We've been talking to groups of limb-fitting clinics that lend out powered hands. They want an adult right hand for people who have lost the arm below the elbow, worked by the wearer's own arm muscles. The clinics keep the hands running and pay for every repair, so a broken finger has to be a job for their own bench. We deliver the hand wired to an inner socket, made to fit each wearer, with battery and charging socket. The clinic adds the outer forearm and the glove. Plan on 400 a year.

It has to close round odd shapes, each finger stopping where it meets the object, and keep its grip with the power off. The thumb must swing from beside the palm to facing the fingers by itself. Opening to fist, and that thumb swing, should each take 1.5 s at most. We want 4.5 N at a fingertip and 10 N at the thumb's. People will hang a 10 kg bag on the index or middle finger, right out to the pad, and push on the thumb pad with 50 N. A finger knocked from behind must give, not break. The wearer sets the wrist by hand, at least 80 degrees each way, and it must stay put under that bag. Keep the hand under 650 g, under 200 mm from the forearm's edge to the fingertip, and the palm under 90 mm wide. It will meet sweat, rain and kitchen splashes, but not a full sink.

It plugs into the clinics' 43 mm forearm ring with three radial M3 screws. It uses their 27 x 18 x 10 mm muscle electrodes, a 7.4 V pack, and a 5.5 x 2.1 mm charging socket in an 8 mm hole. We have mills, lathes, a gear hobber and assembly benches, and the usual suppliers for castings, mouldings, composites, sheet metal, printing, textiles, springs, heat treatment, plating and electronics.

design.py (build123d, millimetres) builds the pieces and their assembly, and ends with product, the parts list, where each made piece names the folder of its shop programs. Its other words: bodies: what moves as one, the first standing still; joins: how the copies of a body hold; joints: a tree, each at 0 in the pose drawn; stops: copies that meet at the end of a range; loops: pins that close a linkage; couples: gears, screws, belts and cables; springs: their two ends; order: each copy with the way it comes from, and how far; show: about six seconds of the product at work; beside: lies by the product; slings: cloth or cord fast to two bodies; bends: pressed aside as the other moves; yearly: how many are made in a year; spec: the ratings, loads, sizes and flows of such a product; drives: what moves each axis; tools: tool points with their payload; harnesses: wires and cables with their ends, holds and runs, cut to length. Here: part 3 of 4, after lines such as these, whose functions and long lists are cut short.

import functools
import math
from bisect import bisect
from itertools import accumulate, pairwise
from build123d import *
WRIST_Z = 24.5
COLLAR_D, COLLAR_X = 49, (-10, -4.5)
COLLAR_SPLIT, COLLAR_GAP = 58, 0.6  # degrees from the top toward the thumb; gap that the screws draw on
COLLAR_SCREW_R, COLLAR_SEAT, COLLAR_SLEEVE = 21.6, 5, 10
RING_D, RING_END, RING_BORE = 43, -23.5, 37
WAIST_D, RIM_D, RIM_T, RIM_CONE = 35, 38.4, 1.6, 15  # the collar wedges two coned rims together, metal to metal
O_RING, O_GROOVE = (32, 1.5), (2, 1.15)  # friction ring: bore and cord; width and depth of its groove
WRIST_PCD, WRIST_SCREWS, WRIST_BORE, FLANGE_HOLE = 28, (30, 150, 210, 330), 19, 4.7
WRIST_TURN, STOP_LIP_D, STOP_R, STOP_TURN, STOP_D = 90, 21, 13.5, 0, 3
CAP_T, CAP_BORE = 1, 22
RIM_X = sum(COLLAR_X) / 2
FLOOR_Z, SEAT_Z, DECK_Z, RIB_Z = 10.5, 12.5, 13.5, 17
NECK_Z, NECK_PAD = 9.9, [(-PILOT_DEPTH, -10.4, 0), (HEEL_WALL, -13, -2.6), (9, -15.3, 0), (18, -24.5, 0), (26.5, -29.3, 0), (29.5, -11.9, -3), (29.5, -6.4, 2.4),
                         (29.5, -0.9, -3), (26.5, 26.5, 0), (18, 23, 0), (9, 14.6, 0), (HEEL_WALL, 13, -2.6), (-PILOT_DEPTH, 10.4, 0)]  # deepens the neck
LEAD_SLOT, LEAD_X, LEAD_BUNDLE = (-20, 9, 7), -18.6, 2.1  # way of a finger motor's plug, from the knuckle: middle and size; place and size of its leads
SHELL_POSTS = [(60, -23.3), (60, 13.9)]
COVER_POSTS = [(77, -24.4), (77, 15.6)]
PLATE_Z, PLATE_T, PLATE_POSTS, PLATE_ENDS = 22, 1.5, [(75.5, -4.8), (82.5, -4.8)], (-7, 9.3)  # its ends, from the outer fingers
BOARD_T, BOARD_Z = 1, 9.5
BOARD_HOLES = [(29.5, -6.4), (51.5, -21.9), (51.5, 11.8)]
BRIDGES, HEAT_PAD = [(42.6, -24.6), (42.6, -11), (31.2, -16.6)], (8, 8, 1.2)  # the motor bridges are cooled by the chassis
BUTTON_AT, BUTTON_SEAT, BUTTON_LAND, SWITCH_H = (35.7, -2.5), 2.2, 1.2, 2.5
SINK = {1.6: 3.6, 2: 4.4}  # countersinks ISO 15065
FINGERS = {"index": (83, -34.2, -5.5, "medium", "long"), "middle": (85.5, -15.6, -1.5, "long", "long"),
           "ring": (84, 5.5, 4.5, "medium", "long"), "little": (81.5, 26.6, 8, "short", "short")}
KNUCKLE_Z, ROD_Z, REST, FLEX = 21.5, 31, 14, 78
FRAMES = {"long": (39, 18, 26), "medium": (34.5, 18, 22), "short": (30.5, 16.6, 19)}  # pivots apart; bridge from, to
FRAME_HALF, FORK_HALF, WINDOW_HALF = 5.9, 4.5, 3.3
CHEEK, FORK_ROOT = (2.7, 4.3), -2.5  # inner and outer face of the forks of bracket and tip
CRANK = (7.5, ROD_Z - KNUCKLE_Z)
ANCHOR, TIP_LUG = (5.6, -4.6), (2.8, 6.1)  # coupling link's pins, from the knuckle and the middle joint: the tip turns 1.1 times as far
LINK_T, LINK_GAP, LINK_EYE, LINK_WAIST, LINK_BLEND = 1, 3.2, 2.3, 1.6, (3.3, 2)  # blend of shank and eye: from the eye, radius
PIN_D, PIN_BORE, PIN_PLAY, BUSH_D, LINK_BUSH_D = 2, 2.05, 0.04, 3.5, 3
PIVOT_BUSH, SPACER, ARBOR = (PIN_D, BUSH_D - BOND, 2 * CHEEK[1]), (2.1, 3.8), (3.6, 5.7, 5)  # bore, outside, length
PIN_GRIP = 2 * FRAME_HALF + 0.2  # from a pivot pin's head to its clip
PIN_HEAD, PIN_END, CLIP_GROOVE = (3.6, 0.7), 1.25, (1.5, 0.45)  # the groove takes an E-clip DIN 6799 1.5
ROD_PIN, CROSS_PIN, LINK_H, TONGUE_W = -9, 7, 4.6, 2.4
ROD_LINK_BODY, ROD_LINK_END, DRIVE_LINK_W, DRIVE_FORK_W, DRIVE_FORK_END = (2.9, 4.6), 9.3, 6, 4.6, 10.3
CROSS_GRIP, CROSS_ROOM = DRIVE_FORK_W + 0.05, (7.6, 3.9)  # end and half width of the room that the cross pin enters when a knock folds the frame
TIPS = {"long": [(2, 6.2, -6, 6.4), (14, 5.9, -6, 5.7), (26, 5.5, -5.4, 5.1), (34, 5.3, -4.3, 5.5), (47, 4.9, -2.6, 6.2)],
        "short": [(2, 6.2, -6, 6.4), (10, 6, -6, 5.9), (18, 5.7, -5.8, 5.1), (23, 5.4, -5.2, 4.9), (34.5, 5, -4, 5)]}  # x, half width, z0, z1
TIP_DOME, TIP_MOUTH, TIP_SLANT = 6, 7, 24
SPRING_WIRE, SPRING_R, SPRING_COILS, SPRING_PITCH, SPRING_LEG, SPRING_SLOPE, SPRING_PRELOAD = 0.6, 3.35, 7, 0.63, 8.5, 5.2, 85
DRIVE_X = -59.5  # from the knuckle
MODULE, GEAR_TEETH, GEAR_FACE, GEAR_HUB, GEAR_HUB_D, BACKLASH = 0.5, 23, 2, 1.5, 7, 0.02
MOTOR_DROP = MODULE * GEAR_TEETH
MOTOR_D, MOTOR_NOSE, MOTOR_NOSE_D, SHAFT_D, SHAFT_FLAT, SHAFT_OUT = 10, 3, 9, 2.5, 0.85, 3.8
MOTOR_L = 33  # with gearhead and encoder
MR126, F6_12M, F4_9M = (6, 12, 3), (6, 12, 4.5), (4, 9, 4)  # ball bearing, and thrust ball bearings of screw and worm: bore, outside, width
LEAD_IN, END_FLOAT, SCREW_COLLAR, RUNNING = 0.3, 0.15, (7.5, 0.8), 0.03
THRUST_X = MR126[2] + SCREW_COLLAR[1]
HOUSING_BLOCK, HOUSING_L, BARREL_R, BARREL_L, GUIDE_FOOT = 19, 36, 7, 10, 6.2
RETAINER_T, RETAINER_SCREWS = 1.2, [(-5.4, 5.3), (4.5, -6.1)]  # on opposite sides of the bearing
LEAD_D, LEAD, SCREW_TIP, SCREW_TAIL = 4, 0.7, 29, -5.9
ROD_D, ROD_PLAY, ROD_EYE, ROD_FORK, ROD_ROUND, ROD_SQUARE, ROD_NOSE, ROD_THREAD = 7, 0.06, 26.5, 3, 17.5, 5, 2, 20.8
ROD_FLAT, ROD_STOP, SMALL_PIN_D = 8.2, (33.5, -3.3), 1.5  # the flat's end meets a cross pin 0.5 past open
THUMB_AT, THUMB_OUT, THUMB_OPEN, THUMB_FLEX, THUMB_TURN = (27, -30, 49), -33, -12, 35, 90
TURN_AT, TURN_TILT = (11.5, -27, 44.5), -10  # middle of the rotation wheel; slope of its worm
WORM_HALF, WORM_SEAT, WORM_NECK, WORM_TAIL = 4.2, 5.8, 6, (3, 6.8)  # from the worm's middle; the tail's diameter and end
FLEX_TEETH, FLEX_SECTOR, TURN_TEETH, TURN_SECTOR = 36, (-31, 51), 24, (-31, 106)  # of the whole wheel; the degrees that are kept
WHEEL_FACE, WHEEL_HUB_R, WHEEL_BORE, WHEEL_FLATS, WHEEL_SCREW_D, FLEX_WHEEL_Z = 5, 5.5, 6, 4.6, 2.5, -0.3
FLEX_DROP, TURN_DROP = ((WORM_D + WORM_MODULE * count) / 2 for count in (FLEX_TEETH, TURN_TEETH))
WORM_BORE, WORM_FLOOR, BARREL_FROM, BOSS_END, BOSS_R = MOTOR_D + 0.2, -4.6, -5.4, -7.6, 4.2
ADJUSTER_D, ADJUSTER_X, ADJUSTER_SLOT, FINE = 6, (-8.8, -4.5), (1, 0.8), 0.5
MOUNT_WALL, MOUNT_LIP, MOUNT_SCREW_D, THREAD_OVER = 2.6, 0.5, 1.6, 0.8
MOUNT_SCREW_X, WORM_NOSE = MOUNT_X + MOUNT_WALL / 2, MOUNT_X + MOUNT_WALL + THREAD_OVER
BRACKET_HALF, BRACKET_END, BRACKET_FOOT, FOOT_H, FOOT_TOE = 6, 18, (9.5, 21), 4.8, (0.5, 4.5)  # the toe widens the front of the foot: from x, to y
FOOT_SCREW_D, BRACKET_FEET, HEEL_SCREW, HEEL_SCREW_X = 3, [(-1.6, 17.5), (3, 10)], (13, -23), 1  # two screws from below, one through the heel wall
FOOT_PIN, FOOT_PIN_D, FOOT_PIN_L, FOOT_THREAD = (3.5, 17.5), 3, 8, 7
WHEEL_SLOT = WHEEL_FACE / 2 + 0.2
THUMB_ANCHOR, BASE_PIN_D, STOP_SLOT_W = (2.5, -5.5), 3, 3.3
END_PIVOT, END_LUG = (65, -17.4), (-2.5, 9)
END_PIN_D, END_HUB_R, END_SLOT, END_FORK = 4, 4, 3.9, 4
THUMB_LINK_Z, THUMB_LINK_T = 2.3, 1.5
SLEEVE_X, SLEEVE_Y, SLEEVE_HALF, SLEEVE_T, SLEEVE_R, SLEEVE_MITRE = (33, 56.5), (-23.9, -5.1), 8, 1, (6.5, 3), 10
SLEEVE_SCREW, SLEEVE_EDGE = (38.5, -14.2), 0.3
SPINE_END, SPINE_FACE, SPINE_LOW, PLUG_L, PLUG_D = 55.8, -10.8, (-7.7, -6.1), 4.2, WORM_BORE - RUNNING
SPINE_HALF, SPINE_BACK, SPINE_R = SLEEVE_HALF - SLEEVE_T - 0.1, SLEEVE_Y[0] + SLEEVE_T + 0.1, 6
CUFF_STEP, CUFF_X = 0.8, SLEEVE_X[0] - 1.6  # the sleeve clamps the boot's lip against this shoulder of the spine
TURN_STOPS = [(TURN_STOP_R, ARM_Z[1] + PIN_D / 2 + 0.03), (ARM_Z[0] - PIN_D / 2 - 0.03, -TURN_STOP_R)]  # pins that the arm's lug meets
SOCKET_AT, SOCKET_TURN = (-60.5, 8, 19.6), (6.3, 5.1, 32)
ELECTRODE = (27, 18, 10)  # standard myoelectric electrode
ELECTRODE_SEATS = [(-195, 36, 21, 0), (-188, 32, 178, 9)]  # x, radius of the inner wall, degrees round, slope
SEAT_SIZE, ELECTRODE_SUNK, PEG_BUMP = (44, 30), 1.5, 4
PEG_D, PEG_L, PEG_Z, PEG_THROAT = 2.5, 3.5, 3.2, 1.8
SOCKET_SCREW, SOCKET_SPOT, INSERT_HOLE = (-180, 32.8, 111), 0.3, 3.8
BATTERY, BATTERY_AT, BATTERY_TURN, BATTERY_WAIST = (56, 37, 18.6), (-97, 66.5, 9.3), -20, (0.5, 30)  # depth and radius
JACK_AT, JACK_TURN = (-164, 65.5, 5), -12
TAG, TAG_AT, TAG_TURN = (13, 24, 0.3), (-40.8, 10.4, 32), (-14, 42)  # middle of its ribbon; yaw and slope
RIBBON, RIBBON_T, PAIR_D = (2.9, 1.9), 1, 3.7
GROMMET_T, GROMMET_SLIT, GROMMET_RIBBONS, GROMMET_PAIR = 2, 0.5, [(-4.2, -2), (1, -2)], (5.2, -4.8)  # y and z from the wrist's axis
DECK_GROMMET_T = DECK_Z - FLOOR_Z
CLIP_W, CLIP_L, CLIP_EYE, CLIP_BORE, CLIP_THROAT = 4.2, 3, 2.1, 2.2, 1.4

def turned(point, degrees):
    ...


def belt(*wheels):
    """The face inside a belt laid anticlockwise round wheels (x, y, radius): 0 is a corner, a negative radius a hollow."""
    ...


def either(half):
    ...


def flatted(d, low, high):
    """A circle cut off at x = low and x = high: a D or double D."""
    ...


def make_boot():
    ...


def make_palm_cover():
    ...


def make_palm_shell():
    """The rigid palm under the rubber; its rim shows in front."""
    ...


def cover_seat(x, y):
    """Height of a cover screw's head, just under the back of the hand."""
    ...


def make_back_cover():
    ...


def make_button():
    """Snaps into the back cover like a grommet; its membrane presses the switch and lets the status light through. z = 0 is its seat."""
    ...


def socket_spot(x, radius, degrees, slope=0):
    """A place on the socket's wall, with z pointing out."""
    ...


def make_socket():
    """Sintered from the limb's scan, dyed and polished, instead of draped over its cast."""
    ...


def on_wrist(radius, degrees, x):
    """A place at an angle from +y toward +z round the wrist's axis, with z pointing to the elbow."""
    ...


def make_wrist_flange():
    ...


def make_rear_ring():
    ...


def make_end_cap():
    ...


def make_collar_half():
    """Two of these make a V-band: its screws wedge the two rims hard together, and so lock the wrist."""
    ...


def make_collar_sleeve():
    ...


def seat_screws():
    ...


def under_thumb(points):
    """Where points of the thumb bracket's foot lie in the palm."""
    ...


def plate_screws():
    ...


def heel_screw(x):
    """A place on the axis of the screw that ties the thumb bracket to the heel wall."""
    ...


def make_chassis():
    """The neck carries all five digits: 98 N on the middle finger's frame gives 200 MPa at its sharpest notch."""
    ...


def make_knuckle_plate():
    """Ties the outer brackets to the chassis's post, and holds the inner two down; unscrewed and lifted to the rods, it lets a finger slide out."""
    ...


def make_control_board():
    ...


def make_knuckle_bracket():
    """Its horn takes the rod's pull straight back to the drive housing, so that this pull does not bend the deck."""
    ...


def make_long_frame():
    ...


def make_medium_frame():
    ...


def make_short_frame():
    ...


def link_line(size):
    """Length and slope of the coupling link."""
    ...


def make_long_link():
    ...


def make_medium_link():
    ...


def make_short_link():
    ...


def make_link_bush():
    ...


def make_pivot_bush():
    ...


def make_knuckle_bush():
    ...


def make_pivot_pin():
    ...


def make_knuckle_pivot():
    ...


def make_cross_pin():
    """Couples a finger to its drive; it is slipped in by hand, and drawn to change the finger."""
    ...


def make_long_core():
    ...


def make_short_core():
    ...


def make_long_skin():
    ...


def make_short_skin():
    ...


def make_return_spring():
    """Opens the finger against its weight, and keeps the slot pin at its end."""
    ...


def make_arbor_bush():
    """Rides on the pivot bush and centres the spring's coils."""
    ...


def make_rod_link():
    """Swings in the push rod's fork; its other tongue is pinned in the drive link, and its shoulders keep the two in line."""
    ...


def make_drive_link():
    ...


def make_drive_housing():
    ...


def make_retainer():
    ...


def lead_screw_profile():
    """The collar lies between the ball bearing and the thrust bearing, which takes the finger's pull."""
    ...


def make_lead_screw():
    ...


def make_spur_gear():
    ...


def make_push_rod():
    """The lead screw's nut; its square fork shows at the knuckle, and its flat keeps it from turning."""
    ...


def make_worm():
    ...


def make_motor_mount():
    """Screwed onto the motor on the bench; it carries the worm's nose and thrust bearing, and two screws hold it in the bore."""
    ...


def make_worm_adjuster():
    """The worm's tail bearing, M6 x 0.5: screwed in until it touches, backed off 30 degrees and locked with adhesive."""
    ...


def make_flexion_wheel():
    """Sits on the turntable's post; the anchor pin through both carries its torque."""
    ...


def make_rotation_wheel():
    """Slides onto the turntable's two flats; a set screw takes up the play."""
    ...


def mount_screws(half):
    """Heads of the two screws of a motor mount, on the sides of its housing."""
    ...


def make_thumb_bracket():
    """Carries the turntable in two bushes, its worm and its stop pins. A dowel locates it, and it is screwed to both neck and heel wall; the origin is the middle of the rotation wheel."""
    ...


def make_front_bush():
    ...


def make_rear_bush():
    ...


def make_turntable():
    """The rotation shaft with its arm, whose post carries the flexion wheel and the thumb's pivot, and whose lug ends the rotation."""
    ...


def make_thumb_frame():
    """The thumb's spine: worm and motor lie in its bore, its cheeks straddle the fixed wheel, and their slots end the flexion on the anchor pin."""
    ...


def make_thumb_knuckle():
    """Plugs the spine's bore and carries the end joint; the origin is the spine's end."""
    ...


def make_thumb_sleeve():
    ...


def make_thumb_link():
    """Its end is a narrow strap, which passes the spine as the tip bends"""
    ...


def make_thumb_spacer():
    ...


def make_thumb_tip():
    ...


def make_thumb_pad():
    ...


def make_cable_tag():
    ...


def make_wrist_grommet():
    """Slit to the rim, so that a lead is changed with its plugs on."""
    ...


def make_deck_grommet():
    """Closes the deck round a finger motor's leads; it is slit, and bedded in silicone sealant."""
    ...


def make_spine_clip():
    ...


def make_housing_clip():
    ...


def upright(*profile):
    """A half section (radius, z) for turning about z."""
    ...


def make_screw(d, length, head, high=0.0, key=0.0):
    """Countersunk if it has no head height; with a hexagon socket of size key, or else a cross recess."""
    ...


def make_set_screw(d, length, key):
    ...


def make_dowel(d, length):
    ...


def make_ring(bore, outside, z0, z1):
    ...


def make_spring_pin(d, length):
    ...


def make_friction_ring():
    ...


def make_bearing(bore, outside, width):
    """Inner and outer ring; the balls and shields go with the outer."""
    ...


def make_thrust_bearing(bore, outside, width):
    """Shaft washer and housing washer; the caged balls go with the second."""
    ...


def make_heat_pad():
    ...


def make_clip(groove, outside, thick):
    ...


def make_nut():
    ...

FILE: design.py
def make_gearmotor(length):
    """Threaded nose, gearhead, motor and encoder; z = 0 is the shoulder."""
    r, nose = MOTOR_D / 2, MOTOR_NOSE_D / 2
    seams = [p for z in (3 - length, 23 - length) for p in ((r, z - 0.15), (r - 0.15, z), (r, z + 0.15))]
    with BuildPart() as piece:
        revolve(upright((0, -length), (r - 0.4, -length), (r, 0.4 - length), *seams, (r, 0), (nose, 0), (nose, MOTOR_NOSE), (3.4, MOTOR_NOSE),
                        (3.4, MOTOR_NOSE - 0.6), (SHAFT_D / 2 + 0.02, MOTOR_NOSE - 0.6), (SHAFT_D / 2 + 0.02, -4), (0, -4)), Axis.Z)
    return piece.part


def make_motor_shaft():
    with BuildPart() as piece:
        with BuildSketch(Plane.XY.offset(-3.95)):
            Circle(SHAFT_D / 2)
        extrude(amount=3.95 + MOTOR_NOSE)
        extrude(Pos(0, 0, MOTOR_NOSE) * flatted(SHAFT_D, -SHAFT_D, SHAFT_FLAT), SHAFT_OUT)
    return piece.part


def make_electrode():
    """Three contacts below, the gain dial above, and an elastic peg at each end."""
    long, wide, high = ELECTRODE
    with BuildPart() as piece:
        with BuildSketch(Plane.XY.offset(0.5)):
            RectangleRounded(long, wide, 4)
        extrude(amount=high - 0.5)
        fillet(piece.edges().filter_by(Plane.XY), 1)
        with BuildSketch():
            with GridLocations(8, 0, 3, 1):
                RectangleRounded(4.5, 13, 1.5)
        extrude(amount=0.5)
        with Locations(Pos(0, 0, ELECTRODE_SUNK + PEG_Z) * ALONG):
            Cylinder(PEG_D / 2, long + 2 * PEG_L)
        with Locations((-7, 0, high)):
            Hole(2.5, 0.5)
    return piece.part


def make_battery():
    """The shrink sleeve draws in between the two cells."""
    (long, wide, high), (deep, r) = BATTERY, BATTERY_WAIST
    cell, waist = (wide - high) / 2, high / 2 - deep + r
    with BuildPart() as piece:
        extrude(Plane.YZ * belt((-cell, 0, high / 2), (0, -waist, -r), (cell, 0, high / 2), (0, waist, -r)), long / 2, both=True)
        fillet(piece.edges().filter_by(Plane.YZ), 2)
        with BuildSketch(Plane.YZ.offset(long / 2), Plane.YZ.offset(-long / 2)):  # the shrink sleeve ends here
            SlotOverall(wide - 8, high - 8)
        extrude(amount=0.5, both=True, mode=Mode.SUBTRACT)
    return piece.part


def make_jack():
    """Metal bush with its nut; z points out of the panel."""
    with BuildPart() as piece:
        revolve(upright((0, -7), (5, -7), (5, -6), (4, -6), (4, 0), (2.8, 0), (2.8, -6), (1, -6), (1, -1), (0, -1)), Axis.Z)
        with BuildSketch(Plane.XY.offset(-5.5)):
            RegularPolygon(5, 6, major_radius=False, rotation=30)
            Circle(3.5, mode=Mode.SUBTRACT)
        extrude(amount=1.8)
    return piece.part


def make_jack_body():
    with BuildPart() as piece:
        revolve(upright((0, -26), (2.6, -26), (3.2, -17), (4.8, -14), (4.8, -7), (0, -7)), Axis.Z)
    return piece.part


# ---------------------------------------------------------------- places

DOWN, ALONG, BACKWARD, ACROSS = Rot(180, 0, 0), Rot(0, 90, 0), Rot(0, -90, 0), Rot(-90, 0, 0)  # turn +z to -z, +x, -x, +y
SIDEWAYS = Rot(0, 0, 90)  # turns +x to +y
WRIST = Pos(0, 0, WRIST_Z)
HALVES = [WRIST * Rot(COLLAR_SPLIT + 90, 0, 0) * Pos(2 * RIM_X, 0, 0) * Rot(turn, 0, 180) for turn in (0, 180)]
COLLAR_SEATS = [at * Pos(RIM_X, -COLLAR_SCREW_R, COLLAR_SEAT) for at in HALVES]
SIZES = [size for *_, size, _ in FINGERS.values()]
KNUCKLES = [Pos(x, y, KNUCKLE_Z) * Rot(0, 0, fan) for x, y, fan, _, _ in FINGERS.values()]
PROXIMALS = [at * Rot(0, -REST, 0) for at in KNUCKLES]
DISTALS = [at * Pos(FRAMES[size][0], 0, 0) for at, size in zip(PROXIMALS, SIZES)]
ANCHORS = [at * Pos(ANCHOR[0], 0, ANCHOR[1]) * Rot(0, -link_line(size)[1], 0) for at, size in zip(PROXIMALS, SIZES)]
LUGS = [at * Pos(TIP_LUG[0], 0, TIP_LUG[1]) for at in DISTALS]
ROD_EYES = [at * Pos(ROD_PIN, 0, CRANK[1]) for at in KNUCKLES]
CRANKS = [at * Pos(CRANK[0], 0, CRANK[1]) for at in KNUCKLES]
DRIVES = [at * Pos(DRIVE_X, 0, CRANK[1]) for at in KNUCKLES]
MOTORS = [at * Pos(MOTOR_NOSE, 0, -MOTOR_DROP) * BACKWARD for at in DRIVES]
THUMB = Pos(THUMB_AT) * Rot(0, 0, THUMB_OUT)
THUMB_END = THUMB * Pos(*END_PIVOT)
THUMB_LUG = THUMB_END * Pos(*END_LUG)
TURN = Pos(TURN_AT)
FLEX_WORM, TURN_WORM = Pos(0, -FLEX_DROP, 0) * ACROSS, Rot(TURN_TILT, 0, 0) * Pos(0, 0, -TURN_DROP) * SIDEWAYS  # z toward the wheel
WORMS = [THUMB * FLEX_WORM, TURN * TURN_WORM]
WORM_PHASE = [Rot(0, 0, 0), Rot(TURN_TILT * TURN_TEETH, 0, 0)]
WORM_MOTORS = [at * phase * Pos(WORM_NOSE + MOTOR_NOSE, 0, 0) * BACKWARD for at, phase in zip(WORMS, WORM_PHASE)]
MOUNT_SCREWS = [[worm * at for at in mount_screws(half)] for worm, half in zip(WORMS, (SPINE_HALF + CUFF_STEP, BRACKET_HALF))]
THRUST_BEARINGS = [at * Pos(THRUST_X, 0, 0) * ALONG for at in DRIVES]
WORM_BEARINGS = [at * Pos(WORM_SEAT, 0, 0) * ALONG for at in WORMS]
KNUCKLE_PIVOTS, TIP_PIVOTS = ([at * Pos(0, FRAME_HALF, 0) * Rot(0, 0, -90) for at in joints] for joints in (PROXIMALS, DISTALS))
PIVOT_PINS = [*TIP_PIVOTS, THUMB_LUG * Pos(0, 0, FRAME_HALF) * ALONG]
CROSS_PINS = [at * Pos(CROSS_PIN, DRIVE_FORK_W / 2, 0) * Rot(0, 0, -90) for at in ROD_EYES]
PIVOT_CLIPS = [at * Pos(grip + 0.02, 0, 0) * ALONG for pins, grip in ((KNUCKLE_PIVOTS + PIVOT_PINS, PIN_GRIP), (CROSS_PINS, CROSS_GRIP)) for at in pins]
SOCKET_PLACE = Pos(SOCKET_AT) * Rot(0, 0, SOCKET_TURN[0]) * Rot(0, SOCKET_TURN[1], 0) * Rot(SOCKET_TURN[2], 0, 0)
ELECTRODES = [SOCKET_PLACE * socket_spot(*seat) * Pos(0, 0, -ELECTRODE_SUNK) for seat in ELECTRODE_SEATS]
SOCKET_FASTENER = SOCKET_PLACE * socket_spot(*SOCKET_SCREW) * Pos(0, 0, -SOCKET_SPOT)
BATTERY_PLACE = Pos(BATTERY_AT) * Rot(0, 0, BATTERY_TURN)
JACK = Pos(JACK_AT) * Rot(0, 0, JACK_TURN) * BACKWARD
GROMMET = WRIST * Location(Plane.YZ.offset(COLLAR_X[1]))
DECK_GROMMETS = [at * Pos(LEAD_X, 0, FLOOR_Z - KNUCKLE_Z) for at in KNUCKLES]
SPINE_CLIP = THUMB * Pos(23, SPINE_FACE, -3) * ACROSS
HOUSING_CLIP = DRIVES[0] * Pos(BARREL_L - CLIP_W / 2, 0, 0) * Rot(-15, 0, 0) * Pos(0, 0, BARREL_R) * SIDEWAYS
TAG_PLACE = Pos(TAG_AT) * Rot(0, 0, TAG_TURN[0]) * Rot(TAG_TURN[1], 0, 0)


def through(at, length):
    """A pin of that length, centred across a finger."""
    return at * Pos(0, -length / 2, 0) * ACROSS


def link_pair(size):
    return [at * Pos(0, y, 0) * ACROSS for at, own in zip(ANCHORS, SIZES) if own == size for y in (-LINK_GAP / 2 - LINK_T, LINK_GAP / 2)]


if __name__ == "__main__":
    half, bracket, housing, retainer = make_collar_half(), make_knuckle_bracket(), make_drive_housing(), make_retainer()
    lead_screw, gear, push_rod, rod_link, drive_link = make_lead_screw(), make_spur_gear(), make_push_rod(), make_rod_link(), make_drive_link()
    medium_frame, long_link, medium_link, short_link = make_medium_frame(), make_long_link(), make_medium_link(), make_short_link()
    long_core, long_skin, spring, worm = make_long_core(), make_long_skin(), make_return_spring(), make_worm()
    link_bush, pivot_bush, pivot_pin, pivot_clip = make_link_bush(), make_pivot_bush(), make_pivot_pin(), make_clip(1.5, 4, 0.4)
    knuckle_bush, knuckle_pivot = make_knuckle_bush(), make_knuckle_pivot()
    motor, shaft, electrode = make_gearmotor(MOTOR_L), make_motor_shaft(), make_electrode()
    (inner_ring, outer_ring), (shaft_washer, housing_washer) = make_bearing(*MR126), make_thrust_bearing(*F6_12M)
    (worm_washer, mount_washer), cross_pin, deck_grommet = make_thrust_bearing(*F4_9M), make_cross_pin(), make_deck_grommet()
    mount, adjuster, heat_pad, thumb_pin = make_motor_mount(), make_worm_adjuster(), make_heat_pad(), make_dowel(BASE_PIN_D, 14)

    fork_pin, link_pin, slot_pin, turn_pin = (make_dowel(PIN_D, length) for length in (5, 8, 10, 6))
    spine_screw, short_screw = make_screw(MOUNT_SCREW_D, 5, 3), make_screw(MOUNT_SCREW_D, 3, 3)
    rod_pin, arbor = make_spring_pin(SMALL_PIN_D, 8), make_arbor_bush()
    seat_screw, foot_screw, cover_screw = make_screw(2, 5, 4.48, key=1.3), make_screw(FOOT_SCREW_D, 12, 5.7, 1.65, 2), make_screw(2, 12, 4.48, key=1.3)
    shell_screw, flange_screw, board_screw = make_screw(2, 20, 4.48, key=1.3), make_screw(2, 8, 3.8, 2, 1.5), make_screw(2, 4, 4, 1.6)
    plate_screw, retainer_screw, insert = make_screw(2, 5, 3.8), make_screw(1.6, 4, 3), make_ring(2, 3, -3, 0)
    assembly = Compound(children=[
        make_chassis(),  # Chassis-1
        WRIST * make_wrist_flange(),  # Wrist flange-1
        WRIST * make_rear_ring(),  # Rear ring-1
        WRIST * Pos(RIM_X - O_GROOVE[1] / 2, 0, 0) * ALONG * make_friction_ring(),  # Friction ring-1
        WRIST * Pos(RING_END - CAP_T, 0, 0) * make_end_cap(),  # End cap-1
        *[at * half for at in HALVES],  # Collar half
        COLLAR_SEATS[0] * BACKWARD * make_collar_sleeve(),  # Collar sleeve-1
        COLLAR_SEATS[0] * Pos(0, 0, COLLAR_SLEEVE) * make_screw(2, 20, 3.8, 2, 1.5),  # Clamp screw-1
        COLLAR_SEATS[1] * make_screw(2, 10, 3.8, 2, 1.5),  # Collar screw-1
        *[WRIST * on_wrist(WRIST_PCD / 2, a, COLLAR_X[1]) * flange_screw for a in WRIST_SCREWS],  # Flange screw
        WRIST * on_wrist(STOP_R, STOP_TURN, RIM_X - RIM_T + 0.1) * DOWN * make_dowel(STOP_D, 6),  # Stop pin-1
        make_palm_shell(),  # Palm shell-1
        make_palm_cover(),  # Palm cover-1
        make_boot(),  # Boot-1
        make_back_cover(),  # Back cover-1
        Pos(*BUTTON_AT, BUTTON_SEAT) * make_button(),  # Button-1
        *[Pos(*p, RIB_Z) * DOWN * insert for p in SHELL_POSTS],  # Shell insert
        *[Pos(*p, cover_seat(*p)) * DOWN * shell_screw for p in SHELL_POSTS],  # Shell screw
        *[Pos(*p, cover_seat(*p)) * DOWN * cover_screw for p in COVER_POSTS],  # Cover screw
        Pos(0, 0, BOARD_Z) * DOWN * make_control_board(),  # Control board-1
        *[Pos(*p, BOARD_Z) * heat_pad for p in BRIDGES],  # Heat pad
        *[Pos(*p, BOARD_Z - BOARD_T) * DOWN * board_screw for p in BOARD_HOLES],  # Board screw
        *[Pos(*p, FLOOR_Z) * DOWN * seat_screw for p in seat_screws()],  # Seat screw
        Pos(0, 0, PLATE_Z) * make_knuckle_plate(),  # Knuckle plate-1
        *[Pos(*p, PLATE_Z + PLATE_T) * plate_screw for p in plate_screws()],  # Plate screw
        *[at * housing for at in DRIVES],  # Drive housing
        *[at * BACKWARD * Rot(0, 0, -90) * retainer for at in DRIVES],  # Retainer
        *[at * Pos(-RETAINER_T, y, z) * BACKWARD * retainer_screw for at in DRIVES for y, z in RETAINER_SCREWS],  # Retainer screw
        *[at * lead_screw for at in DRIVES],  # Lead screw
        *[at * Pos(0, 0, z) * BACKWARD * gear for z in (0, -MOTOR_DROP) for at in DRIVES],  # Spur gear
        *[at * Pos(-GEAR_HUB - GEAR_FACE, 0, 0) * BACKWARD * make_nut() for at in DRIVES],  # Gear nut
        *[at * motor for at in MOTORS],  # Finger motor
        *[at * shaft for at in MOTORS],  # Finger motor shaft
        *[at * ALONG * inner_ring for at in DRIVES],  # Bearing inner ring
        *[at * ALONG * outer_ring for at in DRIVES],  # Bearing outer ring
        *[at * shaft_washer for at in THRUST_BEARINGS],  # Thrust bearing shaft ring
        *[at * housing_washer for at in THRUST_BEARINGS],  # Thrust bearing housing ring
        *[at * Pos(-ROD_EYE, 0, 0) * push_rod for at in ROD_EYES],  # Push rod
        *[through(at * Pos(ROD_STOP[0], 0, ROD_STOP[1]), 8) * rod_pin for at in DRIVES],  # Rod stop pin
        *[at * rod_link for at in ROD_EYES],  # Rod link
        *[at * drive_link for at in ROD_EYES],  # Drive link
        *[through(at, 5) * fork_pin for at in ROD_EYES],  # Fork pin
        *[at * cross_pin for at in CROSS_PINS],  # Cross pin
        *[through(at, 10) * slot_pin for at in CRANKS],  # Slot pin
        *[at * bracket for at in KNUCKLES],  # Knuckle bracket
        *[PROXIMALS[k] * medium_frame for k in (0, 2)],  # Medium frame
        PROXIMALS[1] * make_long_frame(),  # Long frame-1
        PROXIMALS[3] * make_short_frame(),  # Short frame-1
        *[at * medium_link for at in link_pair("medium")],  # Medium link
        *[at * long_link for at in link_pair("long")],  # Long link
        *[at * short_link for at in link_pair("short")],  # Short link
        *[at * SIDEWAYS * link_bush for at in ANCHORS + LUGS],  # Link bush
        *[through(at, 8) * link_pin for at in ANCHORS + LUGS],  # Link pin
        *[at * Pos(0, -CHEEK[1], 0) * SIDEWAYS * knuckle_bush for at in KNUCKLES],  # Knuckle bush
        *[at * knuckle_pivot for at in KNUCKLE_PIVOTS],  # Knuckle pivot
        *[at * Pos(0, -CHEEK[1], 0) * SIDEWAYS * pivot_bush for at in DISTALS],  # Pivot bush
        *[at * pivot_pin for at in PIVOT_PINS],  # Pivot pin
        *[at * pivot_clip for at in PIVOT_CLIPS],  # Pivot clip
        *[at * spring for at in DISTALS],  # Return spring
        *[at * Pos(0, -ARBOR[2] / 2, 0) * SIDEWAYS * arbor for at in DISTALS],  # Arbor bush
        *[at * long_core for at in DISTALS[:3]],  # Long core
        *[at * long_skin for at in DISTALS[:3]],  # Long skin
        DISTALS[3] * make_short_core(),  # Short core-1
        DISTALS[3] * make_short_skin(),  # Short skin-1
        TURN * make_thumb_bracket(),  # Thumb bracket-1
        *[Pos(*p, NECK_Z) * DOWN * foot_screw for p in under_thumb(BRACKET_FEET)],  # Foot screw
        heel_screw(HEEL_SCREW_X) * make_screw(FOOT_SCREW_D, 10, 5.5, 3, 2.5),  # Heel screw-1
        Pos(*under_thumb([FOOT_PIN])[0], RIB_Z - FOOT_PIN_L / 2) * make_dowel(FOOT_PIN_D, FOOT_PIN_L),  # Foot pin-1
        TURN * make_turntable(),  # Turntable-1
        TURN * Pos(WHEEL_SLOT, 0, 0) * make_front_bush(),  # Front bush-1
        TURN * Pos(-BRACKET_HALF, 0, 0) * make_rear_bush(),  # Rear bush-1
        *[TURN * Pos(WHEEL_SLOT + 0.1, *p) * ALONG * turn_pin for p in TURN_STOPS],  # Rotation stop pin
        TURN * Pos(-BRACKET_HALF - 0.02, 0, 0) * BACKWARD * make_clip(3.2, 7, 0.6),  # Turntable clip-1
        *[at * phase * worm for at, phase in zip(WORMS, WORM_PHASE)],  # Worm
        THUMB * Pos(0, 0, FLEX_WHEEL_Z) * Rot(0, 0, -90) * make_flexion_wheel(),  # Flexion wheel-1
        TURN * ALONG * make_rotation_wheel(),  # Rotation wheel-1
        TURN * Pos(0, 0, (WHEEL_FLATS - RUNNING) / 2 + 3) * make_set_screw(WHEEL_SCREW_D, 3, 1.3),  # Wheel screw-1
        *[at * mount for at in WORMS],  # Motor mount
        *[at * worm_washer for at in WORM_BEARINGS],  # Worm bearing shaft ring
        *[at * mount_washer for at in WORM_BEARINGS],  # Worm bearing housing ring
        *[at * adjuster for at in WORMS],  # Worm adjuster
        *[at * spine_screw for at in MOUNT_SCREWS[0]],  # Spine screw
        *[at * short_screw for at in MOUNT_SCREWS[1]],  # Bracket screw
        WORM_MOTORS[0] * motor,  # Flexion motor-1
        WORM_MOTORS[0] * shaft,  # Flexion motor shaft-1
        WORM_MOTORS[1] * motor,  # Rotation motor-1
        WORM_MOTORS[1] * shaft,  # Rotation motor shaft-1
        THUMB * make_thumb_frame(),  # Thumb frame-1
        THUMB * Pos(0, 0, SPINE_LOW[0]) * thumb_pin,  # Base pin-1
        THUMB * Pos(*THUMB_ANCHOR, SPINE_LOW[0]) * thumb_pin,  # Anchor pin-1
        THUMB * Pos(0, 0, THUMB_LINK_Z) * make_thumb_link(),  # Thumb link-1
        THUMB * Pos(SPINE_END, -FLEX_DROP, 0) * make_thumb_knuckle(),  # Thumb knuckle-1
        THUMB * Pos(SPINE_END - PLUG_L / 2, -FLEX_DROP, -6) * make_spring_pin(PIN_D, 12),  # Knuckle pin-1
        THUMB * make_thumb_sleeve(),  # Thumb sleeve-1
        THUMB * Pos(*SLEEVE_SCREW, SLEEVE_HALF) * short_screw,  # Sleeve screw-1
        THUMB_END * make_thumb_tip(),  # Thumb tip-1
        THUMB_END * make_thumb_pad(),  # Thumb pad-1
        THUMB_END * Pos(0, 0, -6) * make_dowel(END_PIN_D, 12),  # End pin-1
        THUMB_LUG * Pos(0, 0, 0.05 - END_SLOT) * BACKWARD * make_thumb_spacer(),  # Thumb spacer-1
        GROMMET * make_wrist_grommet(),  # Wrist grommet-1
        *[at * deck_grommet for at in DECK_GROMMETS],  # Deck grommet
        SPINE_CLIP * make_spine_clip(),  # Spine clip-1
        HOUSING_CLIP * make_housing_clip(),  # Housing clip-1
        TAG_PLACE * Pos(0, -RIBBON[0] / 2, RIBBON_T / 2) * make_cable_tag(),  # Cable tag-1
        SOCKET_PLACE * make_socket(),  # Socket-1
        SOCKET_FASTENER * make_ring(2.5, 3.5, -3, 0),  # Socket insert-1
        SOCKET_FASTENER * make_screw(2.5, 3, 4.7, 1.4, 1.5),  # Socket screw-1
        *[at * electrode for at in ELECTRODES],  # Electrode
        BATTERY_PLACE * make_battery(),  # Battery-1
        JACK * make_jack(),  # Charging jack-1
        JACK * make_jack_body(),  # Charging jack body-1
    ])


# ---------------------------------------------------------------- product

def spot(at, x=0.0, y=0.0, z=0.0):
    return list((at * Pos(x, y, z)).position)


def way(at, x=0.0, y=0.0, z=0.0):
    return list((at * Pos(x, y, z)).position - at.position)


def put(copies, direction, travel=30):
    return {"put": [copies] if isinstance(copies, str) else copies, "from": direction, "travel": travel}


def numbered(name, *numbers):
    return [f"{name}-{n}" for n in numbers]


def bearing(n):
    return [f"Bearing inner ring-{n}", f"Bearing outer ring-{n}"]


def thrust_bearing(n):
    return [f"Thrust bearing shaft ring-{n}", f"Thrust bearing housing ring-{n}"]


def worm_bearing(n):
    return [f"Worm bearing shaft ring-{n}", f"Worm bearing housing ring-{n}"]


def hinge(name, on, moves, at, axis, **more):
    return {"name": name, "type": "hinge", "on": on, "moves": moves, "at": spot(at), "axis": way(at, *axis), **more}


X, Y, Z, BENDS = (1, 0, 0), (0, 1, 0), (0, 0, 1), (0, -1, 0)
UP, BELOW, BEHIND = [0, 0, 1], [0, 0, -1], [-1, 0, 0]
STROKE = CRANK[0] - turned(CRANK, FLEX)[0]


def finger(k):
    """Bodies, joints, joins and order of one finger with its drive."""
    name, n, size = list(FINGERS)[k], k + 1, SIZES[k]
    tip, nth = FINGERS[name][4].capitalize(), SIZES[:n].count(size)
    frame, links = f"{size.capitalize()} frame-{nth}", numbered(f"{size.capitalize()} link", 2 * nth - 1, 2 * nth)
    core, skin = (f"{tip} {part}-{n if tip == 'Long' else 1}" for part in ("core", "skin"))
    one = lambda piece: f"{piece}-{n}"
    two = lambda piece: f"{piece}-{n + 4}"
    base, proximal, distal, drive = KNUCKLES[k], PROXIMALS[k], DISTALS[k], DRIVES[k]
    ahead, back, left, right = way(base, 1), way(base, -1), way(base, 0, 1), way(base, 0, -1)
    leg, cross_clip = SPRING_COILS * SPRING_PITCH / 2, f"Pivot clip-{len(KNUCKLE_PIVOTS + PIVOT_PINS) + n}"
    return {
        "bodies": {f"{name} frame": [frame, one("Knuckle pivot"), one("Pivot pin"), one("Pivot clip"), two("Pivot clip"), one("Return spring")],
                   f"{name} tip": [core, skin, one("Pivot bush"), one("Arbor bush"), two("Link pin")],
                   f"{name} coupler": [*links, one("Link bush"), two("Link bush")],
                   f"{name} rod": [one("Push rod"), one("Fork pin")],
                   f"{name} drive link": [one("Rod link"), one("Drive link"), one("Cross pin"), cross_clip, one("Slot pin")],
                   f"{name} screw": [one("Lead screw"), one("Spur gear"), one("Gear nut"), bearing(n)[0], thrust_bearing(n)[0]],
                   f"{name} motor": [one("Finger motor shaft"), two("Spur gear")]},
        "joints": [hinge(name, "palm", f"{name} frame", base, BENDS, range=[0, FLEX]),
                   hinge(f"{name} tip", f"{name} frame", f"{name} tip", distal, BENDS),
                   hinge(f"{name} coupler", "palm", f"{name} coupler", ANCHORS[k], BENDS),
                   {"name": f"{name} rod", "type": "slide", "on": "palm", "moves": f"{name} rod", "at": spot(drive, HOUSING_L - 5), "axis": back},
                   hinge(f"{name} drive link", f"{name} rod", f"{name} drive link", ROD_EYES[k], BENDS),
                   hinge(f"{name} screw", "palm", f"{name} screw", drive * Pos(MR126[2], 0, 0), X),
                   hinge(f"{name} motor", "palm", f"{name} motor", drive * Pos(MOTOR_NOSE, 0, -MOTOR_DROP), X)],
        "loops": [{"between": [f"{name} coupler", f"{name} tip"], "at": spot(LUGS[k]), "axis": right},
                  # The spring holds this pin at the near end of its slot, which it leaves when the finger is knocked
                  {"between": [f"{name} frame", f"{name} drive link"], "at": spot(CRANKS[k]), "axis": right}],
        "couples": [{"follows": f"{name} screw", "drive": f"{name} rod", "ratio": 360 / LEAD, "between": [one("Lead screw"), one("Push rod")]},
                    {"follows": f"{name} motor", "drive": f"{name} screw", "ratio": -1, "between": [two("Spur gear"), one("Spur gear")]}],
        # 2.2 mN m rated and 4 at the current limit, 15:1 at 76%, gears and greased screw at 30%: 67 and 123 N on a crank of 9.3 or more
        "drives": [{"joint": name, "by": [one("Finger motor"), one("Finger motor shaft")], "rated": 0.62, "peak": 1.14, "speed": 64, "brake": False}],
        "springs": [{"copy": one("Return spring"), "from": [f"{name} frame", spot(distal * Rot(0, -SPRING_SLOPE, 0), -SPRING_LEG, leg, -SPRING_R)],
                     "to": [f"{name} tip", spot(distal, SPRING_LEG, -leg, -SPRING_R)]}],
        "joins": [[skin, core, "overmould"], [two("Spur gear"), one("Finger motor shaft"), "glue"],
                  *[[a, b, "glue"] for a, b in ((one("Knuckle bush"), one("Knuckle bracket")), (one("Link pin"), one("Knuckle bracket")), (one("Pivot bush"), core),
                                                (two("Link pin"), core), (one("Fork pin"), one("Push rod")), (one("Slot pin"), one("Drive link")),
                                                (one("Deck grommet"), "Chassis-1"))],
                  [one("Rod stop pin"), one("Drive housing"), "press"], [cross_clip, one("Cross pin"), "snap"],
                  *[[copy("Link bush"), link, "press"] for copy in (one, two) for link in links],
                  [one("Pivot clip"), one("Knuckle pivot"), "snap"], [two("Pivot clip"), one("Pivot pin"), "snap"]],
        "order": [
            {"group": f"{name} links", "steps": [{"put": [links[0]]}, put([one("Link bush"), two("Link bush")], left), put(links[1], left)]},
            {"group": f"{name} spring", "steps": [{"put": [one("Arbor bush")]}, put(one("Return spring"), left)]},
            {"group": f"{name} tip", "steps": [{"put": [core]}, put(skin, way(distal, 1), 45),
                                               put(f"@{name} spring", way(distal, -1)), put(one("Pivot bush"), left)]},
            {"group": f"{name} knuckle", "steps": [{"put": [one("Knuckle bracket")]}, put(one("Knuckle bush"), left), put(f"@{name} links", ahead), put(one("Link pin"), left)]},
            {"group": f"{name} spindle", "steps": [{"put": [one("Lead screw")]}, put(thrust_bearing(n), ahead), put(bearing(n), back)]},
            {"group": f"{name} rod", "steps": [{"put": [one("Push rod")]}, put(one("Rod link"), ahead), put(one("Fork pin"), left)]},
            {"group": f"{name} drive", "steps": [
                {"put": [one("Drive housing")]}, put(f"@{name} spindle", back, 40), put(one("Retainer"), back), put(numbered("Retainer screw", 2 * n - 1, 2 * n), back),
                put([one("Finger motor"), one("Finger motor shaft")], ahead, 45), put(one("Spur gear"), back), put(two("Spur gear"), back), put(one("Gear nut"), back),
                put(f"@{name} rod", ahead), put(one("Rod stop pin"), left)]},
            {"group": name, "steps": [
                {"put": [frame]}, put(f"@{name} knuckle", way(proximal, -1, 0, -0.22), 60), put(one("Knuckle pivot"), left), put(one("Pivot clip"), way(proximal, z=1)),
                put(f"@{name} tip", way(distal, 1, 0, -0.22)), put(one("Pivot pin"), left), put(two("Pivot clip"), way(distal, z=1)), put(two("Link pin"), left),
                put(one("Drive link"), back), put(one("Slot pin"), left)]},
            put(f"@{name}", ahead, 110), put(numbered("Seat screw", 4 * k + 1, 4 * k + 2), BELOW)],
        "drive order": [put(f"@{name} drive", UP, 50), put(numbered("Seat screw", 4 * k + 3, 4 * k + 4), BELOW),
                        {"put": [one("Cross pin")], "path": [way(base, 0, CROSS_GRIP + PIN_END + 1), [0, 0, 30]]}, put(cross_clip, UP)]}


def of_fingers(key):
    return [item for k in range(4) for item in (finger(k)[key].items() if key == "bodies" else finger(k)[key])]


def made(material, finish, *names, **more):
    return {name: {"folder": name.lower().replace(" ", "_"), "material": material, "finish": finish, **more} for name in names}


def thread(male, d, pitch, start, end):
    return {"male": male, "d": d, "pitch": pitch, "from": list(start), "to": list(end)}


def gearmotor(name, ratio, grams):
    sold = f"coreless planetary gear motor 10 mm, 7.4 V 3 W, {ratio}:1, {round(16000 / ratio, -1):.0f} rpm, with magnetic encoder"
    return {name: {"bought": sold, "finish": "steel", "material": "steel", "grams": grams, "threads": [thread(True, MOTOR_NOSE_D, FINE, (0, 0, 0), (0, 0, MOTOR_NOSE))]},
            f"{name} shaft": {"bought": sold, "finish": "steel", "material": "steel", "grams": 0.5}}


def cross_screw(d, pitch, length):
    return {"bought": f"countersunk cross screw ISO 7046 M{d} x {length}, A2", "finish": "stainless steel", "material": "stainless steel 304",
            "threads": [thread(True, d, pitch, (0, 0, (d - SINK[d]) / 2), (0, 0, -length))]}


def spring_pin(d, length):
    return {"bought": f"coiled spring pin ISO 8750 {d} x {length}, stainless", "finish": "stainless steel", "material": "stainless steel 420"}


def hard_pin(d, length):
    return {"bought": f"hardened dowel pin {d} m6 x {length}, stainless C1, ISO 8734", "finish": "stainless steel", "material": "stainless steel 420"}


def ball_bearing(sold, grams):
    return {name: {"bought": sold, "finish": "steel", "material": "bearing steel 100Cr6", "grams": mass} for name, mass in grams.items()}


def worm_drive(n, motor):
    """Motor, mount, thrust bearing and worm are put together on the bench."""
    back = way(WORMS[n - 1], -1)
    return {"group": motor, "steps": [{"put": [f"{motor}-1", f"{motor} shaft-1"]}, put(f"Motor mount-{n}", back), put(worm_bearing(n), back), put(f"Worm-{n}", back)]}


def worm_steps(n, housing, motor, screw):
    at = WORMS[n - 1]
    return [{"put": [housing]}, put(f"@{motor}", way(at, 1), 70), *[put(f"{screw}-{k}", way(head, z=1)) for k, head in enumerate(MOUNT_SCREWS[n - 1], 1)],
            put(f"Worm adjuster-{n}", way(at, -1))]


# VBAT: 7.4 V from the protected pack, 3 A at rated load and 6 A with all six motors at their limits: AWG20, a 10 A plug, a 6.3 A fuse and the main FET Q1.
# The button switches Q1 on through U6, steps through the grips, and cuts the drives when it is held, whatever the processor does.
# Light and beeper tell the grip and warn of a low pack. The jack takes an 8.4 V 1 A charger.
# +3V3: 0.5 A from the converter U5, for processor and encoders. VEMG: 7.4 V behind a 100 mA fuse, for the electrodes on J8 (near lead) and J9 (far lead).
# Motors with their encoders: index J2 and middle J3 on bridge U2, ring J4 and little J5 on U3, flexion J6 and rotation J7 on U4.
# Each takes 0.5 A at rated load and is limited to 1 A, flexion to 0.83. The encoders are zeroed against the open stops, at rated current.
PEAK_AMPS = 6
BOARD_COPY, CLOSED = "Control board-1", "Board screw-3"
MOTOR_LEADS = [("M{}A", "red", 0.5), ("M{}B", "white", 0.5), ("+3V3", "blue", 0.01), ("GND", "black", 0.01), ("E{}A", "yellow", 0.001), ("E{}B", "green", 0.001)]
PLUGS = {"Power": ("JST VH 2", [-63, -7, 5], [0.25, 0.97, 0]), "Near": ("JST ZH 3", [-67.3, -18, 28], [0.33, 0.94, 0]),
         "Far": ("JST ZH 3", [-83, 32.5, 20], [0.88, -0.47, 0]), "Adapter": ("JST ZH 3", [-102, 45, 36], [-0.95, 0.2, -0.25])}  # pairs that hang in their wires: kind, middle, way to the hand


def motor_harness(n, name, motor, at, out, via, size="AWG30", **holds):
    """The six leads that a gear motor comes with; where they are threaded through clips, the housing is fitted afterwards."""
    return {"name": f"{name} motor", "after": CLOSED, "holds": holds, "runs": [["motor", *via, "plug"]],
            "ends": {"motor": {"on": motor, "by": "lead", "at": at, "out": out}, "plug": {"board": BOARD_COPY, "ref": f"J{n + 1}", "fitted_in_place": bool(holds)}},
            "wires": [[net.format(n), f"motor.{pin}", f"plug.{pin}", f"{size} {colour}", amps] for pin, (net, colour, amps) in enumerate(MOTOR_LEADS, 1)]}


def flat_lead(name, after, wires, a, via, b, dressed=True, **holds):
    return {"name": name, "after": after, "ends": {"a": a, "b": b}, "holds": holds, "runs": [{"via": ["a", *via, "b"], "cover": "bonded", "dressed": dressed}],
            "wires": [[net, f"a.{pin}", f"b.{pin}", *wire] for pin, (net, *wire) in enumerate(wires, 1)]}


def power(amps, size="AWG20"):
    return [("VBAT", f"{size} silicone red", amps), ("GND", f"{size} silicone black", amps)]


def muscle(n):
    return [(net, "AWG28 silicone white", 0.01) for net in ("VEMG", f"EMG{n}", "GND")]


def hand_plug(name, mate):
    kind, at, out = PLUGS[name]
    return {"by": kind, "at": at, "out": out, "mates": mate}


def arm_plug(name):
    kind, at, out = PLUGS[name]
    return {"by": kind, "at": at, "out": [-v for v in out], "mates": f"{name} lead.b"}


def grip(copy, at, along=X):
    return {"by": copy, "at": spot(at), "along": way(at, *along)}


def in_grommet(place):
    return {**grip("Wrist grommet-1", GROMMET * Pos(*place, GROMMET_T / 2), Z), "after": "Wrist grommet-1"}


def tape(at, along):
    return {"by": "tape", "colour": "clear", "on": "Socket-1", "at": at, "along": along}


def battery_end(y):
    return {"on": "Battery-1", "by": "lead", "at": spot(BATTERY_PLACE, BATTERY[0] / 2, y, -5.5), "out": way(BATTERY_PLACE, 1)}


def electrode_end(n):
    at = ELECTRODES[n - 1] * Pos(2 - ELECTRODE[0] / 2, 0, ELECTRODE[2])
    return {"on": f"Electrode-{n}", "by": "lead", "at": spot(at), "out": way(at, 0.8, 0, 0.6), "row": way(at, 0, 1)}


HARNESSES = [
    *[motor_harness(n, name.capitalize(), f"Finger motor-{n}", spot(at, 0, 0, -MOTOR_L), way(at, z=-1), [23, spot(grommet, z=DECK_GROMMET_T), spot(grommet)])
      for n, (name, at, grommet) in enumerate(zip(FINGERS, MOTORS, DECK_GROMMETS), 1)],
    motor_harness(5, "Flexion", "Flexion motor-1", spot(WORM_MOTORS[0], 0, 0, -MOTOR_L - 0.6), way(THUMB, 0.25, 1),
                  [32, "spine", 41, [35.5, -41, 42], "housing", 26, [27, -15, 39.5], "bracket", 50, [18.8, -4, 22], [15.8, -1.5, 15], [14.5, -3, 7], [13.5, -10, 6]], "AWG32 silicone",
                  spine=grip("Spine clip-1", SPINE_CLIP * Pos(0, 0, CLIP_EYE)), housing=grip("Housing clip-1", HOUSING_CLIP * Pos(0, 0, CLIP_EYE)),
                  bracket={"by": "glue", "on": "Thumb bracket-1", "at": [18.7, -11, 34], "along": [0, 0.5, -0.87]}),
    motor_harness(6, "Rotation", "Rotation motor-1", spot(WORM_MOTORS[1], 0, 0, -MOTOR_L), way(WORMS[1], 1), [34, [13.5, 23, 21], [14.5, 22.5, 14], [14, 18, 8.5], [14, 14, 7]]),
    flat_lead("Power lead", "Heat pad-3", power(PEAK_AMPS), {"board": BOARD_COPY, "ref": "J1", "out": UP},
              [24, [13.2, 6, 15.5], [8, 4.6, 19.3], "grommet", 75, [-24, 2, 20], [-35, -0.5, 18.5], [-42, 0, 16.5], [-48, 4, 13], [-55, 10, 9], [-60, 8, 6]],
              {**hand_plug("Power", "Battery lead.b"), "fitted_in_place": True}, grommet=in_grommet(GROMMET_PAIR)),  # its bare contacts pass under the rotation motor
    flat_lead("Battery lead", "Battery-1", power(PEAK_AMPS), battery_end(0),
              [112, [-62, 52, 4], [-59, 39, 6], [-56, 20, 10], [-57, 6, 14], [-64, -12, 15], [-68, -23, 9]], arm_plug("Power"), False),
    flat_lead("Charging lead", "Charging jack body-1", power(1, "AWG22"), battery_end(-5),
              [102, [-67, 45, 2], [-72, 34, 2], [-90, 32, 2], [-106, 45, 2], [-114, 53, 2], [-124, 57, 3]],
              {"on": "Charging jack body-1", "by": "solder", "at": spot(JACK, z=-26), "out": way(JACK, z=-1)}, False),
    flat_lead("Far lead", CLOSED, muscle(2), {"board": BOARD_COPY, "ref": "J9", "keyed": "the other has the tag"},
              [33, [12.5, 1.9, 7.3], [11, 2, 12], [10.8, 2, 20], [5, 1, 22], "grommet", 100, [-24, 7, 25], [-30, 8, 24.5], [-36, 4, 23], [-42, -2.5, 22], [-47, -3.5, 22], [-52, -0.5, 22], [-58, 11, 22],
               [-61, 19, 22], [-66, 24, 21.5]], hand_plug("Far", "Adapter lead.a"), grommet=in_grommet(GROMMET_RIBBONS[1])),
    flat_lead("Adapter lead", "@socket", muscle(2), arm_plug("Far"), [42, [-98, 41, 22], [-106, 46, 26], [-111, 47, 30], [-110, 46.7, 34]],
              hand_plug("Adapter", "Far electrode lead.b")),
    flat_lead("Far electrode lead", "@socket", muscle(2), electrode_end(1),
              [154, [-258, 14.8, 74.8], [-237, 16.2, 72.6], [-221, 13, 69.3], [-201, 11.5, 65.6], [-182, 13.9, 61.2], [-142, 16, 51.8], "tape", 55, [-102, 18, 43.5],
               [-92, 21, 41], [-88.5, 27, 39.5], [-89.5, 34, 38.5], [-94, 43, 37.8]], arm_plug("Adapter"), tape=tape([-116, 15.5, 45.8], [1, 0.05, -0.17])),
    flat_lead("Near lead", CLOSED, muscle(1), {"board": BOARD_COPY, "ref": "J8", "keyed": "by its tag"},
              [35, [14, -2.5, 7], [12.6, -0.9, 11], [12.4, -0.9, 19.6], [5, -2.5, 21.5], "grommet", 112, [-22, 1, 26], [-30, 2, 26], [-34, -4, 24], [-32.5, -22, 19], [-30, -29, 21], [-28, -29, 26], [-29, -20, 30],
               [-30.5, -2, 31], [-33, 8, 32], "tag", 43, [-49, 12.3, 31.5], [-55, 9, 30.5], [-60, 0, 29]], hand_plug("Near", "Near electrode lead.b"),
              grommet=in_grommet(GROMMET_RIBBONS[0]), tag={"by": "glue", "on": "Cable tag-1", "at": spot(TAG_PLACE), "along": way(TAG_PLACE, 1), "row": way(TAG_PLACE, 0, 1), "after": "Cable tag-1"}),
    flat_lead("Near electrode lead", "@socket", muscle(1), electrode_end(2),
              [148, [-248, -50.5, 15], [-228, -45.4, 15.2], [-199, -36, 19], [-146, -23.5, 17], "tape", 52, [-97, -17.5, 18], [-88, -20, 20.5], [-80, -26, 25],
               [-74, -27, 27], [-69.6, -24.5, 28]], arm_plug("Near"), tape=tape([-112, -18.4, 17], [1, 0.1, 0])),
]

PADS, THUMB_PAD = [spot(at, TIPS[size][-1][0] - TIP_DOME, 0, 5) for at, (*_, size) in zip(DISTALS, FINGERS.values())], spot(THUMB_END, 18, 14)
SATIN, GREY = "aluminium", "#a9a797 rubber"
FIST, OPEN = {name: FLEX - 8 for name in FINGERS}, {name: 0 for name in FINGERS}

product = {
    "name": "Bionic hand prosthesis with forearm socket",
    "yearly": 400,
    "pieces": {
        **made("aluminium 7075-T6", SATIN, "Chassis", "Knuckle bracket", "Rod link", "Drive link", "Long core", "Short core", "Thumb knuckle"),
        **made("aluminium 7075-T6", SATIN, "Thumb bracket", threads=[thread(False, ADJUSTER_D, FINE, spot(TURN_WORM, BOSS_END), spot(TURN_WORM, WORM_FLOOR))]),
        **made("aluminium 7075-T6", SATIN, "Thumb frame", threads=[thread(False, ADJUSTER_D, FINE, spot(FLEX_WORM, BOSS_END), spot(FLEX_WORM, WORM_FLOOR))]),
        **made("aluminium 6061-T6", SATIN, "Wrist flange", "Rear ring", "Collar half", "Drive housing"),
        **made("aluminium 6063-T6", SATIN, "Thumb sleeve"),
        **made("aluminium A356", SATIN, "Thumb tip"),
        **made("stainless steel 17-4PH", "stainless steel", "Long frame", "Medium frame", "Short frame"),
        **made("stainless spring steel 301", "stainless steel", "Long link", "Medium link", "Short link"),
        **made("stainless steel 304", "stainless steel", "Retainer"),
        **made("nickel silver", "nickel", "Thumb link"),
        **made("aluminium 5052-H32", SATIN, "Knuckle plate"),
        **made("stainless steel 303", "stainless steel", "Collar sleeve"),
        **made("stainless steel 420", "stainless steel", "Worm", "Knuckle pivot", "Pivot pin", "Cross pin"),
        **made("case-hardening steel 16MnCr5", "blackened steel", "Flexion wheel", "Rotation wheel"),
        **made("stainless steel 420", "stainless steel", "Turntable"),  # bar as sold, quenched and tempered
        **made("stainless steel 303", "stainless steel", "Lead screw", threads=[thread(True, LEAD_D, LEAD, (lead_screw_profile()[4][0], 0, 0), (SCREW_TIP, 0, 0))]),
        **made("phosphor bronze", "nickel", "Push rod", threads=[thread(False, LEAD_D, LEAD, (0, 0, 0), (ROD_THREAD, 0, 0))]),
        **made("phosphor bronze", "bronze", "Motor mount", "Front bush", "Rear bush"),
        **made("phosphor bronze", "bronze", "Worm adjuster", threads=[thread(True, ADJUSTER_D, FINE, *[(x, 0, 0) for x in ADJUSTER_X])]),
        **made("phosphor bronze", "nickel", "Knuckle bush", "Pivot bush", "Link bush", "Thumb spacer"),
        **made("brass C360", "brass", "Spur gear"),
        **made("stainless spring steel 301", "stainless steel", "Return spring", flexible=True),
        **made("silicone", "#b3b3a4 rubber", "Long skin", "Short skin", "Thumb pad"),
        **made("rubber EPDM", GREY, "Palm cover", "Boot"),  # 40 Shore A
        **made("PA12", "#c4bbb2 paint", "Palm shell", "Back cover"),
        **made("PA12", "#cf9d78 plastic", "Socket"),
        **made("silicone", "white rubber", "Button"),  # translucent
        **made("PA12", "white plastic", "Spine clip", "Housing clip"),
        **made("rubber EPDM", "black rubber", "Wrist grommet", "Deck grommet"),
        **made("PET", "white plastic", "Cable tag"),
        **made("acetal (POM)", "white plastic", "End cap", "Arbor bush"),
        **made("FR4", "green", "Control board"),
        **gearmotor("Finger motor", 15, 14), **gearmotor("Flexion motor", 64, 15), **gearmotor("Rotation motor", 48, 15),
        **ball_bearing("ball bearing MR126 6 x 12 x 3", {"Bearing inner ring": 0.4, "Bearing outer ring": 0.85}),
        # Static rating 1590 N: 98 N on the pad of the longest finger asks 1310 N of it.
        **ball_bearing("thrust ball bearing F6-12M 6 x 12 x 4.5", {"Thrust bearing shaft ring": 0.8, "Thrust bearing housing ring": 1.4}),
        # Static rating 640 N: the thumb's hardest pinch asks 159 N of it, and 50 N on its pad 375.
        **ball_bearing("thrust ball bearing F4-9M 4 x 9 x 4", {"Worm bearing shaft ring": 0.4, "Worm bearing housing ring": 0.7}),
        **{name: {"bought": sold} for name, sold in {
            "Flange screw": "ISO4762 M2x8", "Seat screw": "ISO10642 M2x5", "Foot screw": "ISO7380 M3x12", "Heel screw": "ISO4762 M3x10",
            "Cover screw": "ISO10642 M2x12", "Shell screw": "ISO10642 M2x20", "Board screw": "ISO7045 M2x4", "Shell insert": "INSERT M2x3",
            "Gear nut": "ISO4032 M2.5", "Turntable clip": "DIN6799 3.2", "Stop pin": "ISO2338 3x6", "End pin": "ISO2338 4x12",
            "Wheel screw": "ISO4026 M2.5x3", "Socket insert": "INSERT M2.5x3"}.items()},
        **{name: {"bought": sold, "finish": "stainless steel", "material": "stainless steel 304"} for name, sold in {
            "Clamp screw": "ISO4762 M2x20", "Collar screw": "ISO4762 M2x10", "Socket screw": "ISO7380 M2.5x3"}.items()},
        "Pivot clip": {"bought": "DIN6799 1.5", "finish": "stainless steel", "material": "stainless spring steel 301"},
        "Foot pin": hard_pin(FOOT_PIN_D, FOOT_PIN_L),
        "Fork pin": hard_pin(PIN_D, 5), "Link pin": hard_pin(PIN_D, 8), "Slot pin": hard_pin(PIN_D, 10), "Rotation stop pin": hard_pin(PIN_D, 6),
        "Base pin": hard_pin(BASE_PIN_D, 14), "Anchor pin": hard_pin(BASE_PIN_D, 14), "Knuckle pin": spring_pin(2, 12), "Rod stop pin": spring_pin(1.5, 8),
        "Plate screw": cross_screw(2, 0.4, 5), "Retainer screw": cross_screw(1.6, 0.35, 4), "Sleeve screw": cross_screw(1.6, 0.35, 3),
        "Spine screw": cross_screw(1.6, 0.35, 5), "Bracket screw": cross_screw(1.6, 0.35, 3),
        "Friction ring": {"bought": "O-ring 32 x 1.5, NBR 70 Shore A", "finish": "black rubber", "material": "rubber NBR"},
        "Heat pad": {"bought": "self-adhesive thermal gap pad 8 x 8 x 1.2, 6 W/m K", "finish": "grey rubber", "material": "silicone"},
        "Electrode": {"bought": "myoelectric electrode sensor 27 x 18 x 10, 5 to 19 V, with elastic pegs", "finish": "#d9d4cf plastic", "material": "ABS", "grams": 4.4},
        "Battery": {"bought": "lithium-ion battery pack 2S 18500, 7.4 V 2000 mAh, with 8 A protection board and thermistor", "finish": "#1683cc plastic", "grams": 72},
        "Charging jack": {"bought": "DC panel socket 5.5 x 2.1, M8, 24 V 3 A", "finish": "nickel", "material": "brass", "grams": 3},
        "Charging jack body": {"bought": "DC panel socket 5.5 x 2.1, M8, 24 V 3 A", "finish": "black plastic", "material": "PA6", "grams": 1},
    },
    "bodies": {
        "palm": ["Chassis-1"],
        "rear ring": ["Rear ring-1", "End cap-1", "Friction ring-1"],
        **dict(of_fingers("bodies")),
        "turntable": ["Turntable-1", "Flexion wheel-1", "Rotation wheel-1", "Wheel screw-1", "Anchor pin-1", "Turntable clip-1"],
        "rotation worm": ["Worm-2", "Rotation motor shaft-1", worm_bearing(2)[0]],
        "thumb": ["Thumb frame-1", "Flexion motor-1", "Base pin-1", "Thumb knuckle-1", "Knuckle pin-1", "Thumb sleeve-1", "Sleeve screw-1", "Spine clip-1",
                  "Motor mount-1", "Worm adjuster-1", *numbered("Spine screw", 1, 2), worm_bearing(1)[1]],
        "flexion worm": ["Worm-1", "Flexion motor shaft-1", worm_bearing(1)[0]],
        "thumb coupler": ["Thumb link-1"],
        "thumb tip": ["Thumb tip-1", "Thumb pad-1", "End pin-1", "Thumb spacer-1", "Pivot pin-5", "Pivot clip-9"],
    },
    "joints": [
        # The clamp screw, at 0.2 N m or 500 N, locks rims and cones with 6 N m even at a friction of 0.1; 98 N on the index finger asks 3.4 to 4.1.
        # Slackened, it lets the hand turn against the drag of the friction ring. The wrist is assembled dry.
        hinge("wrist", "palm", "rear ring", WRIST * Pos(RIM_X, 0, 0), X, range=list(either(WRIST_TURN)), holds_by=["Collar half-1", "Rear ring-1"]),
        *of_fingers("joints"),
        hinge("thumb rotation", "palm", "turntable", TURN, BEHIND, range=[0, THUMB_TURN]),
        hinge("rotation worm", "palm", "rotation worm", WORMS[1], X),
        hinge("thumb", "turntable", "thumb", THUMB, Z, range=[THUMB_OPEN, THUMB_FLEX]),
        hinge("flexion worm", "thumb", "flexion worm", WORMS[0], X),
        hinge("thumb tip", "thumb", "thumb tip", THUMB_END, Z),
        hinge("thumb coupler", "turntable", "thumb coupler", THUMB * Pos(*THUMB_ANCHOR, THUMB_LINK_Z + THUMB_LINK_T / 2), Z),
    ],
    "stops": [*[{"joint": "wrist", "at": end, "between": ["Rear ring-1", "Stop pin-1"]} for end in either(WRIST_TURN)],
              *[{"joint": "thumb", "at": end, "between": ["Thumb frame-1", "Anchor pin-1"]} for end in (THUMB_OPEN, THUMB_FLEX)],
              *[{"joint": "thumb rotation", "at": end, "between": ["Turntable-1", f"Rotation stop pin-{n}"]} for n, end in enumerate((0, THUMB_TURN), 1)]],
    "loops": [*of_fingers("loops"), {"between": ["thumb coupler", "thumb tip"], "at": spot(THUMB_LUG, z=THUMB_LINK_Z + THUMB_LINK_T / 2), "axis": UP}],
    "couples": [*of_fingers("couples"),
                {"follows": "flexion worm", "drive": "thumb", "ratio": FLEX_TEETH, "between": ["Worm-1", "Flexion wheel-1"]},
                {"follows": "rotation worm", "drive": "thumb rotation", "ratio": TURN_TEETH, "between": ["Worm-2", "Rotation wheel-1"]}],
    # Screws, gears, bearings, bushes and pins are greased at assembly with synthetic PTFE grease, NLGI 2, and the worms with MoS2 gear grease.
    "drives": [*of_fingers("drives"),
               {"joint": "thumb", "by": ["Flexion motor-1", "Flexion motor shaft-1"], "rated": 1.3, "peak": 2, "speed": 42, "brake": False},
               {"joint": "thumb rotation", "by": ["Rotation motor-1", "Rotation motor shaft-1"], "rated": 0.67, "peak": 1.2, "speed": 83, "brake": False}],
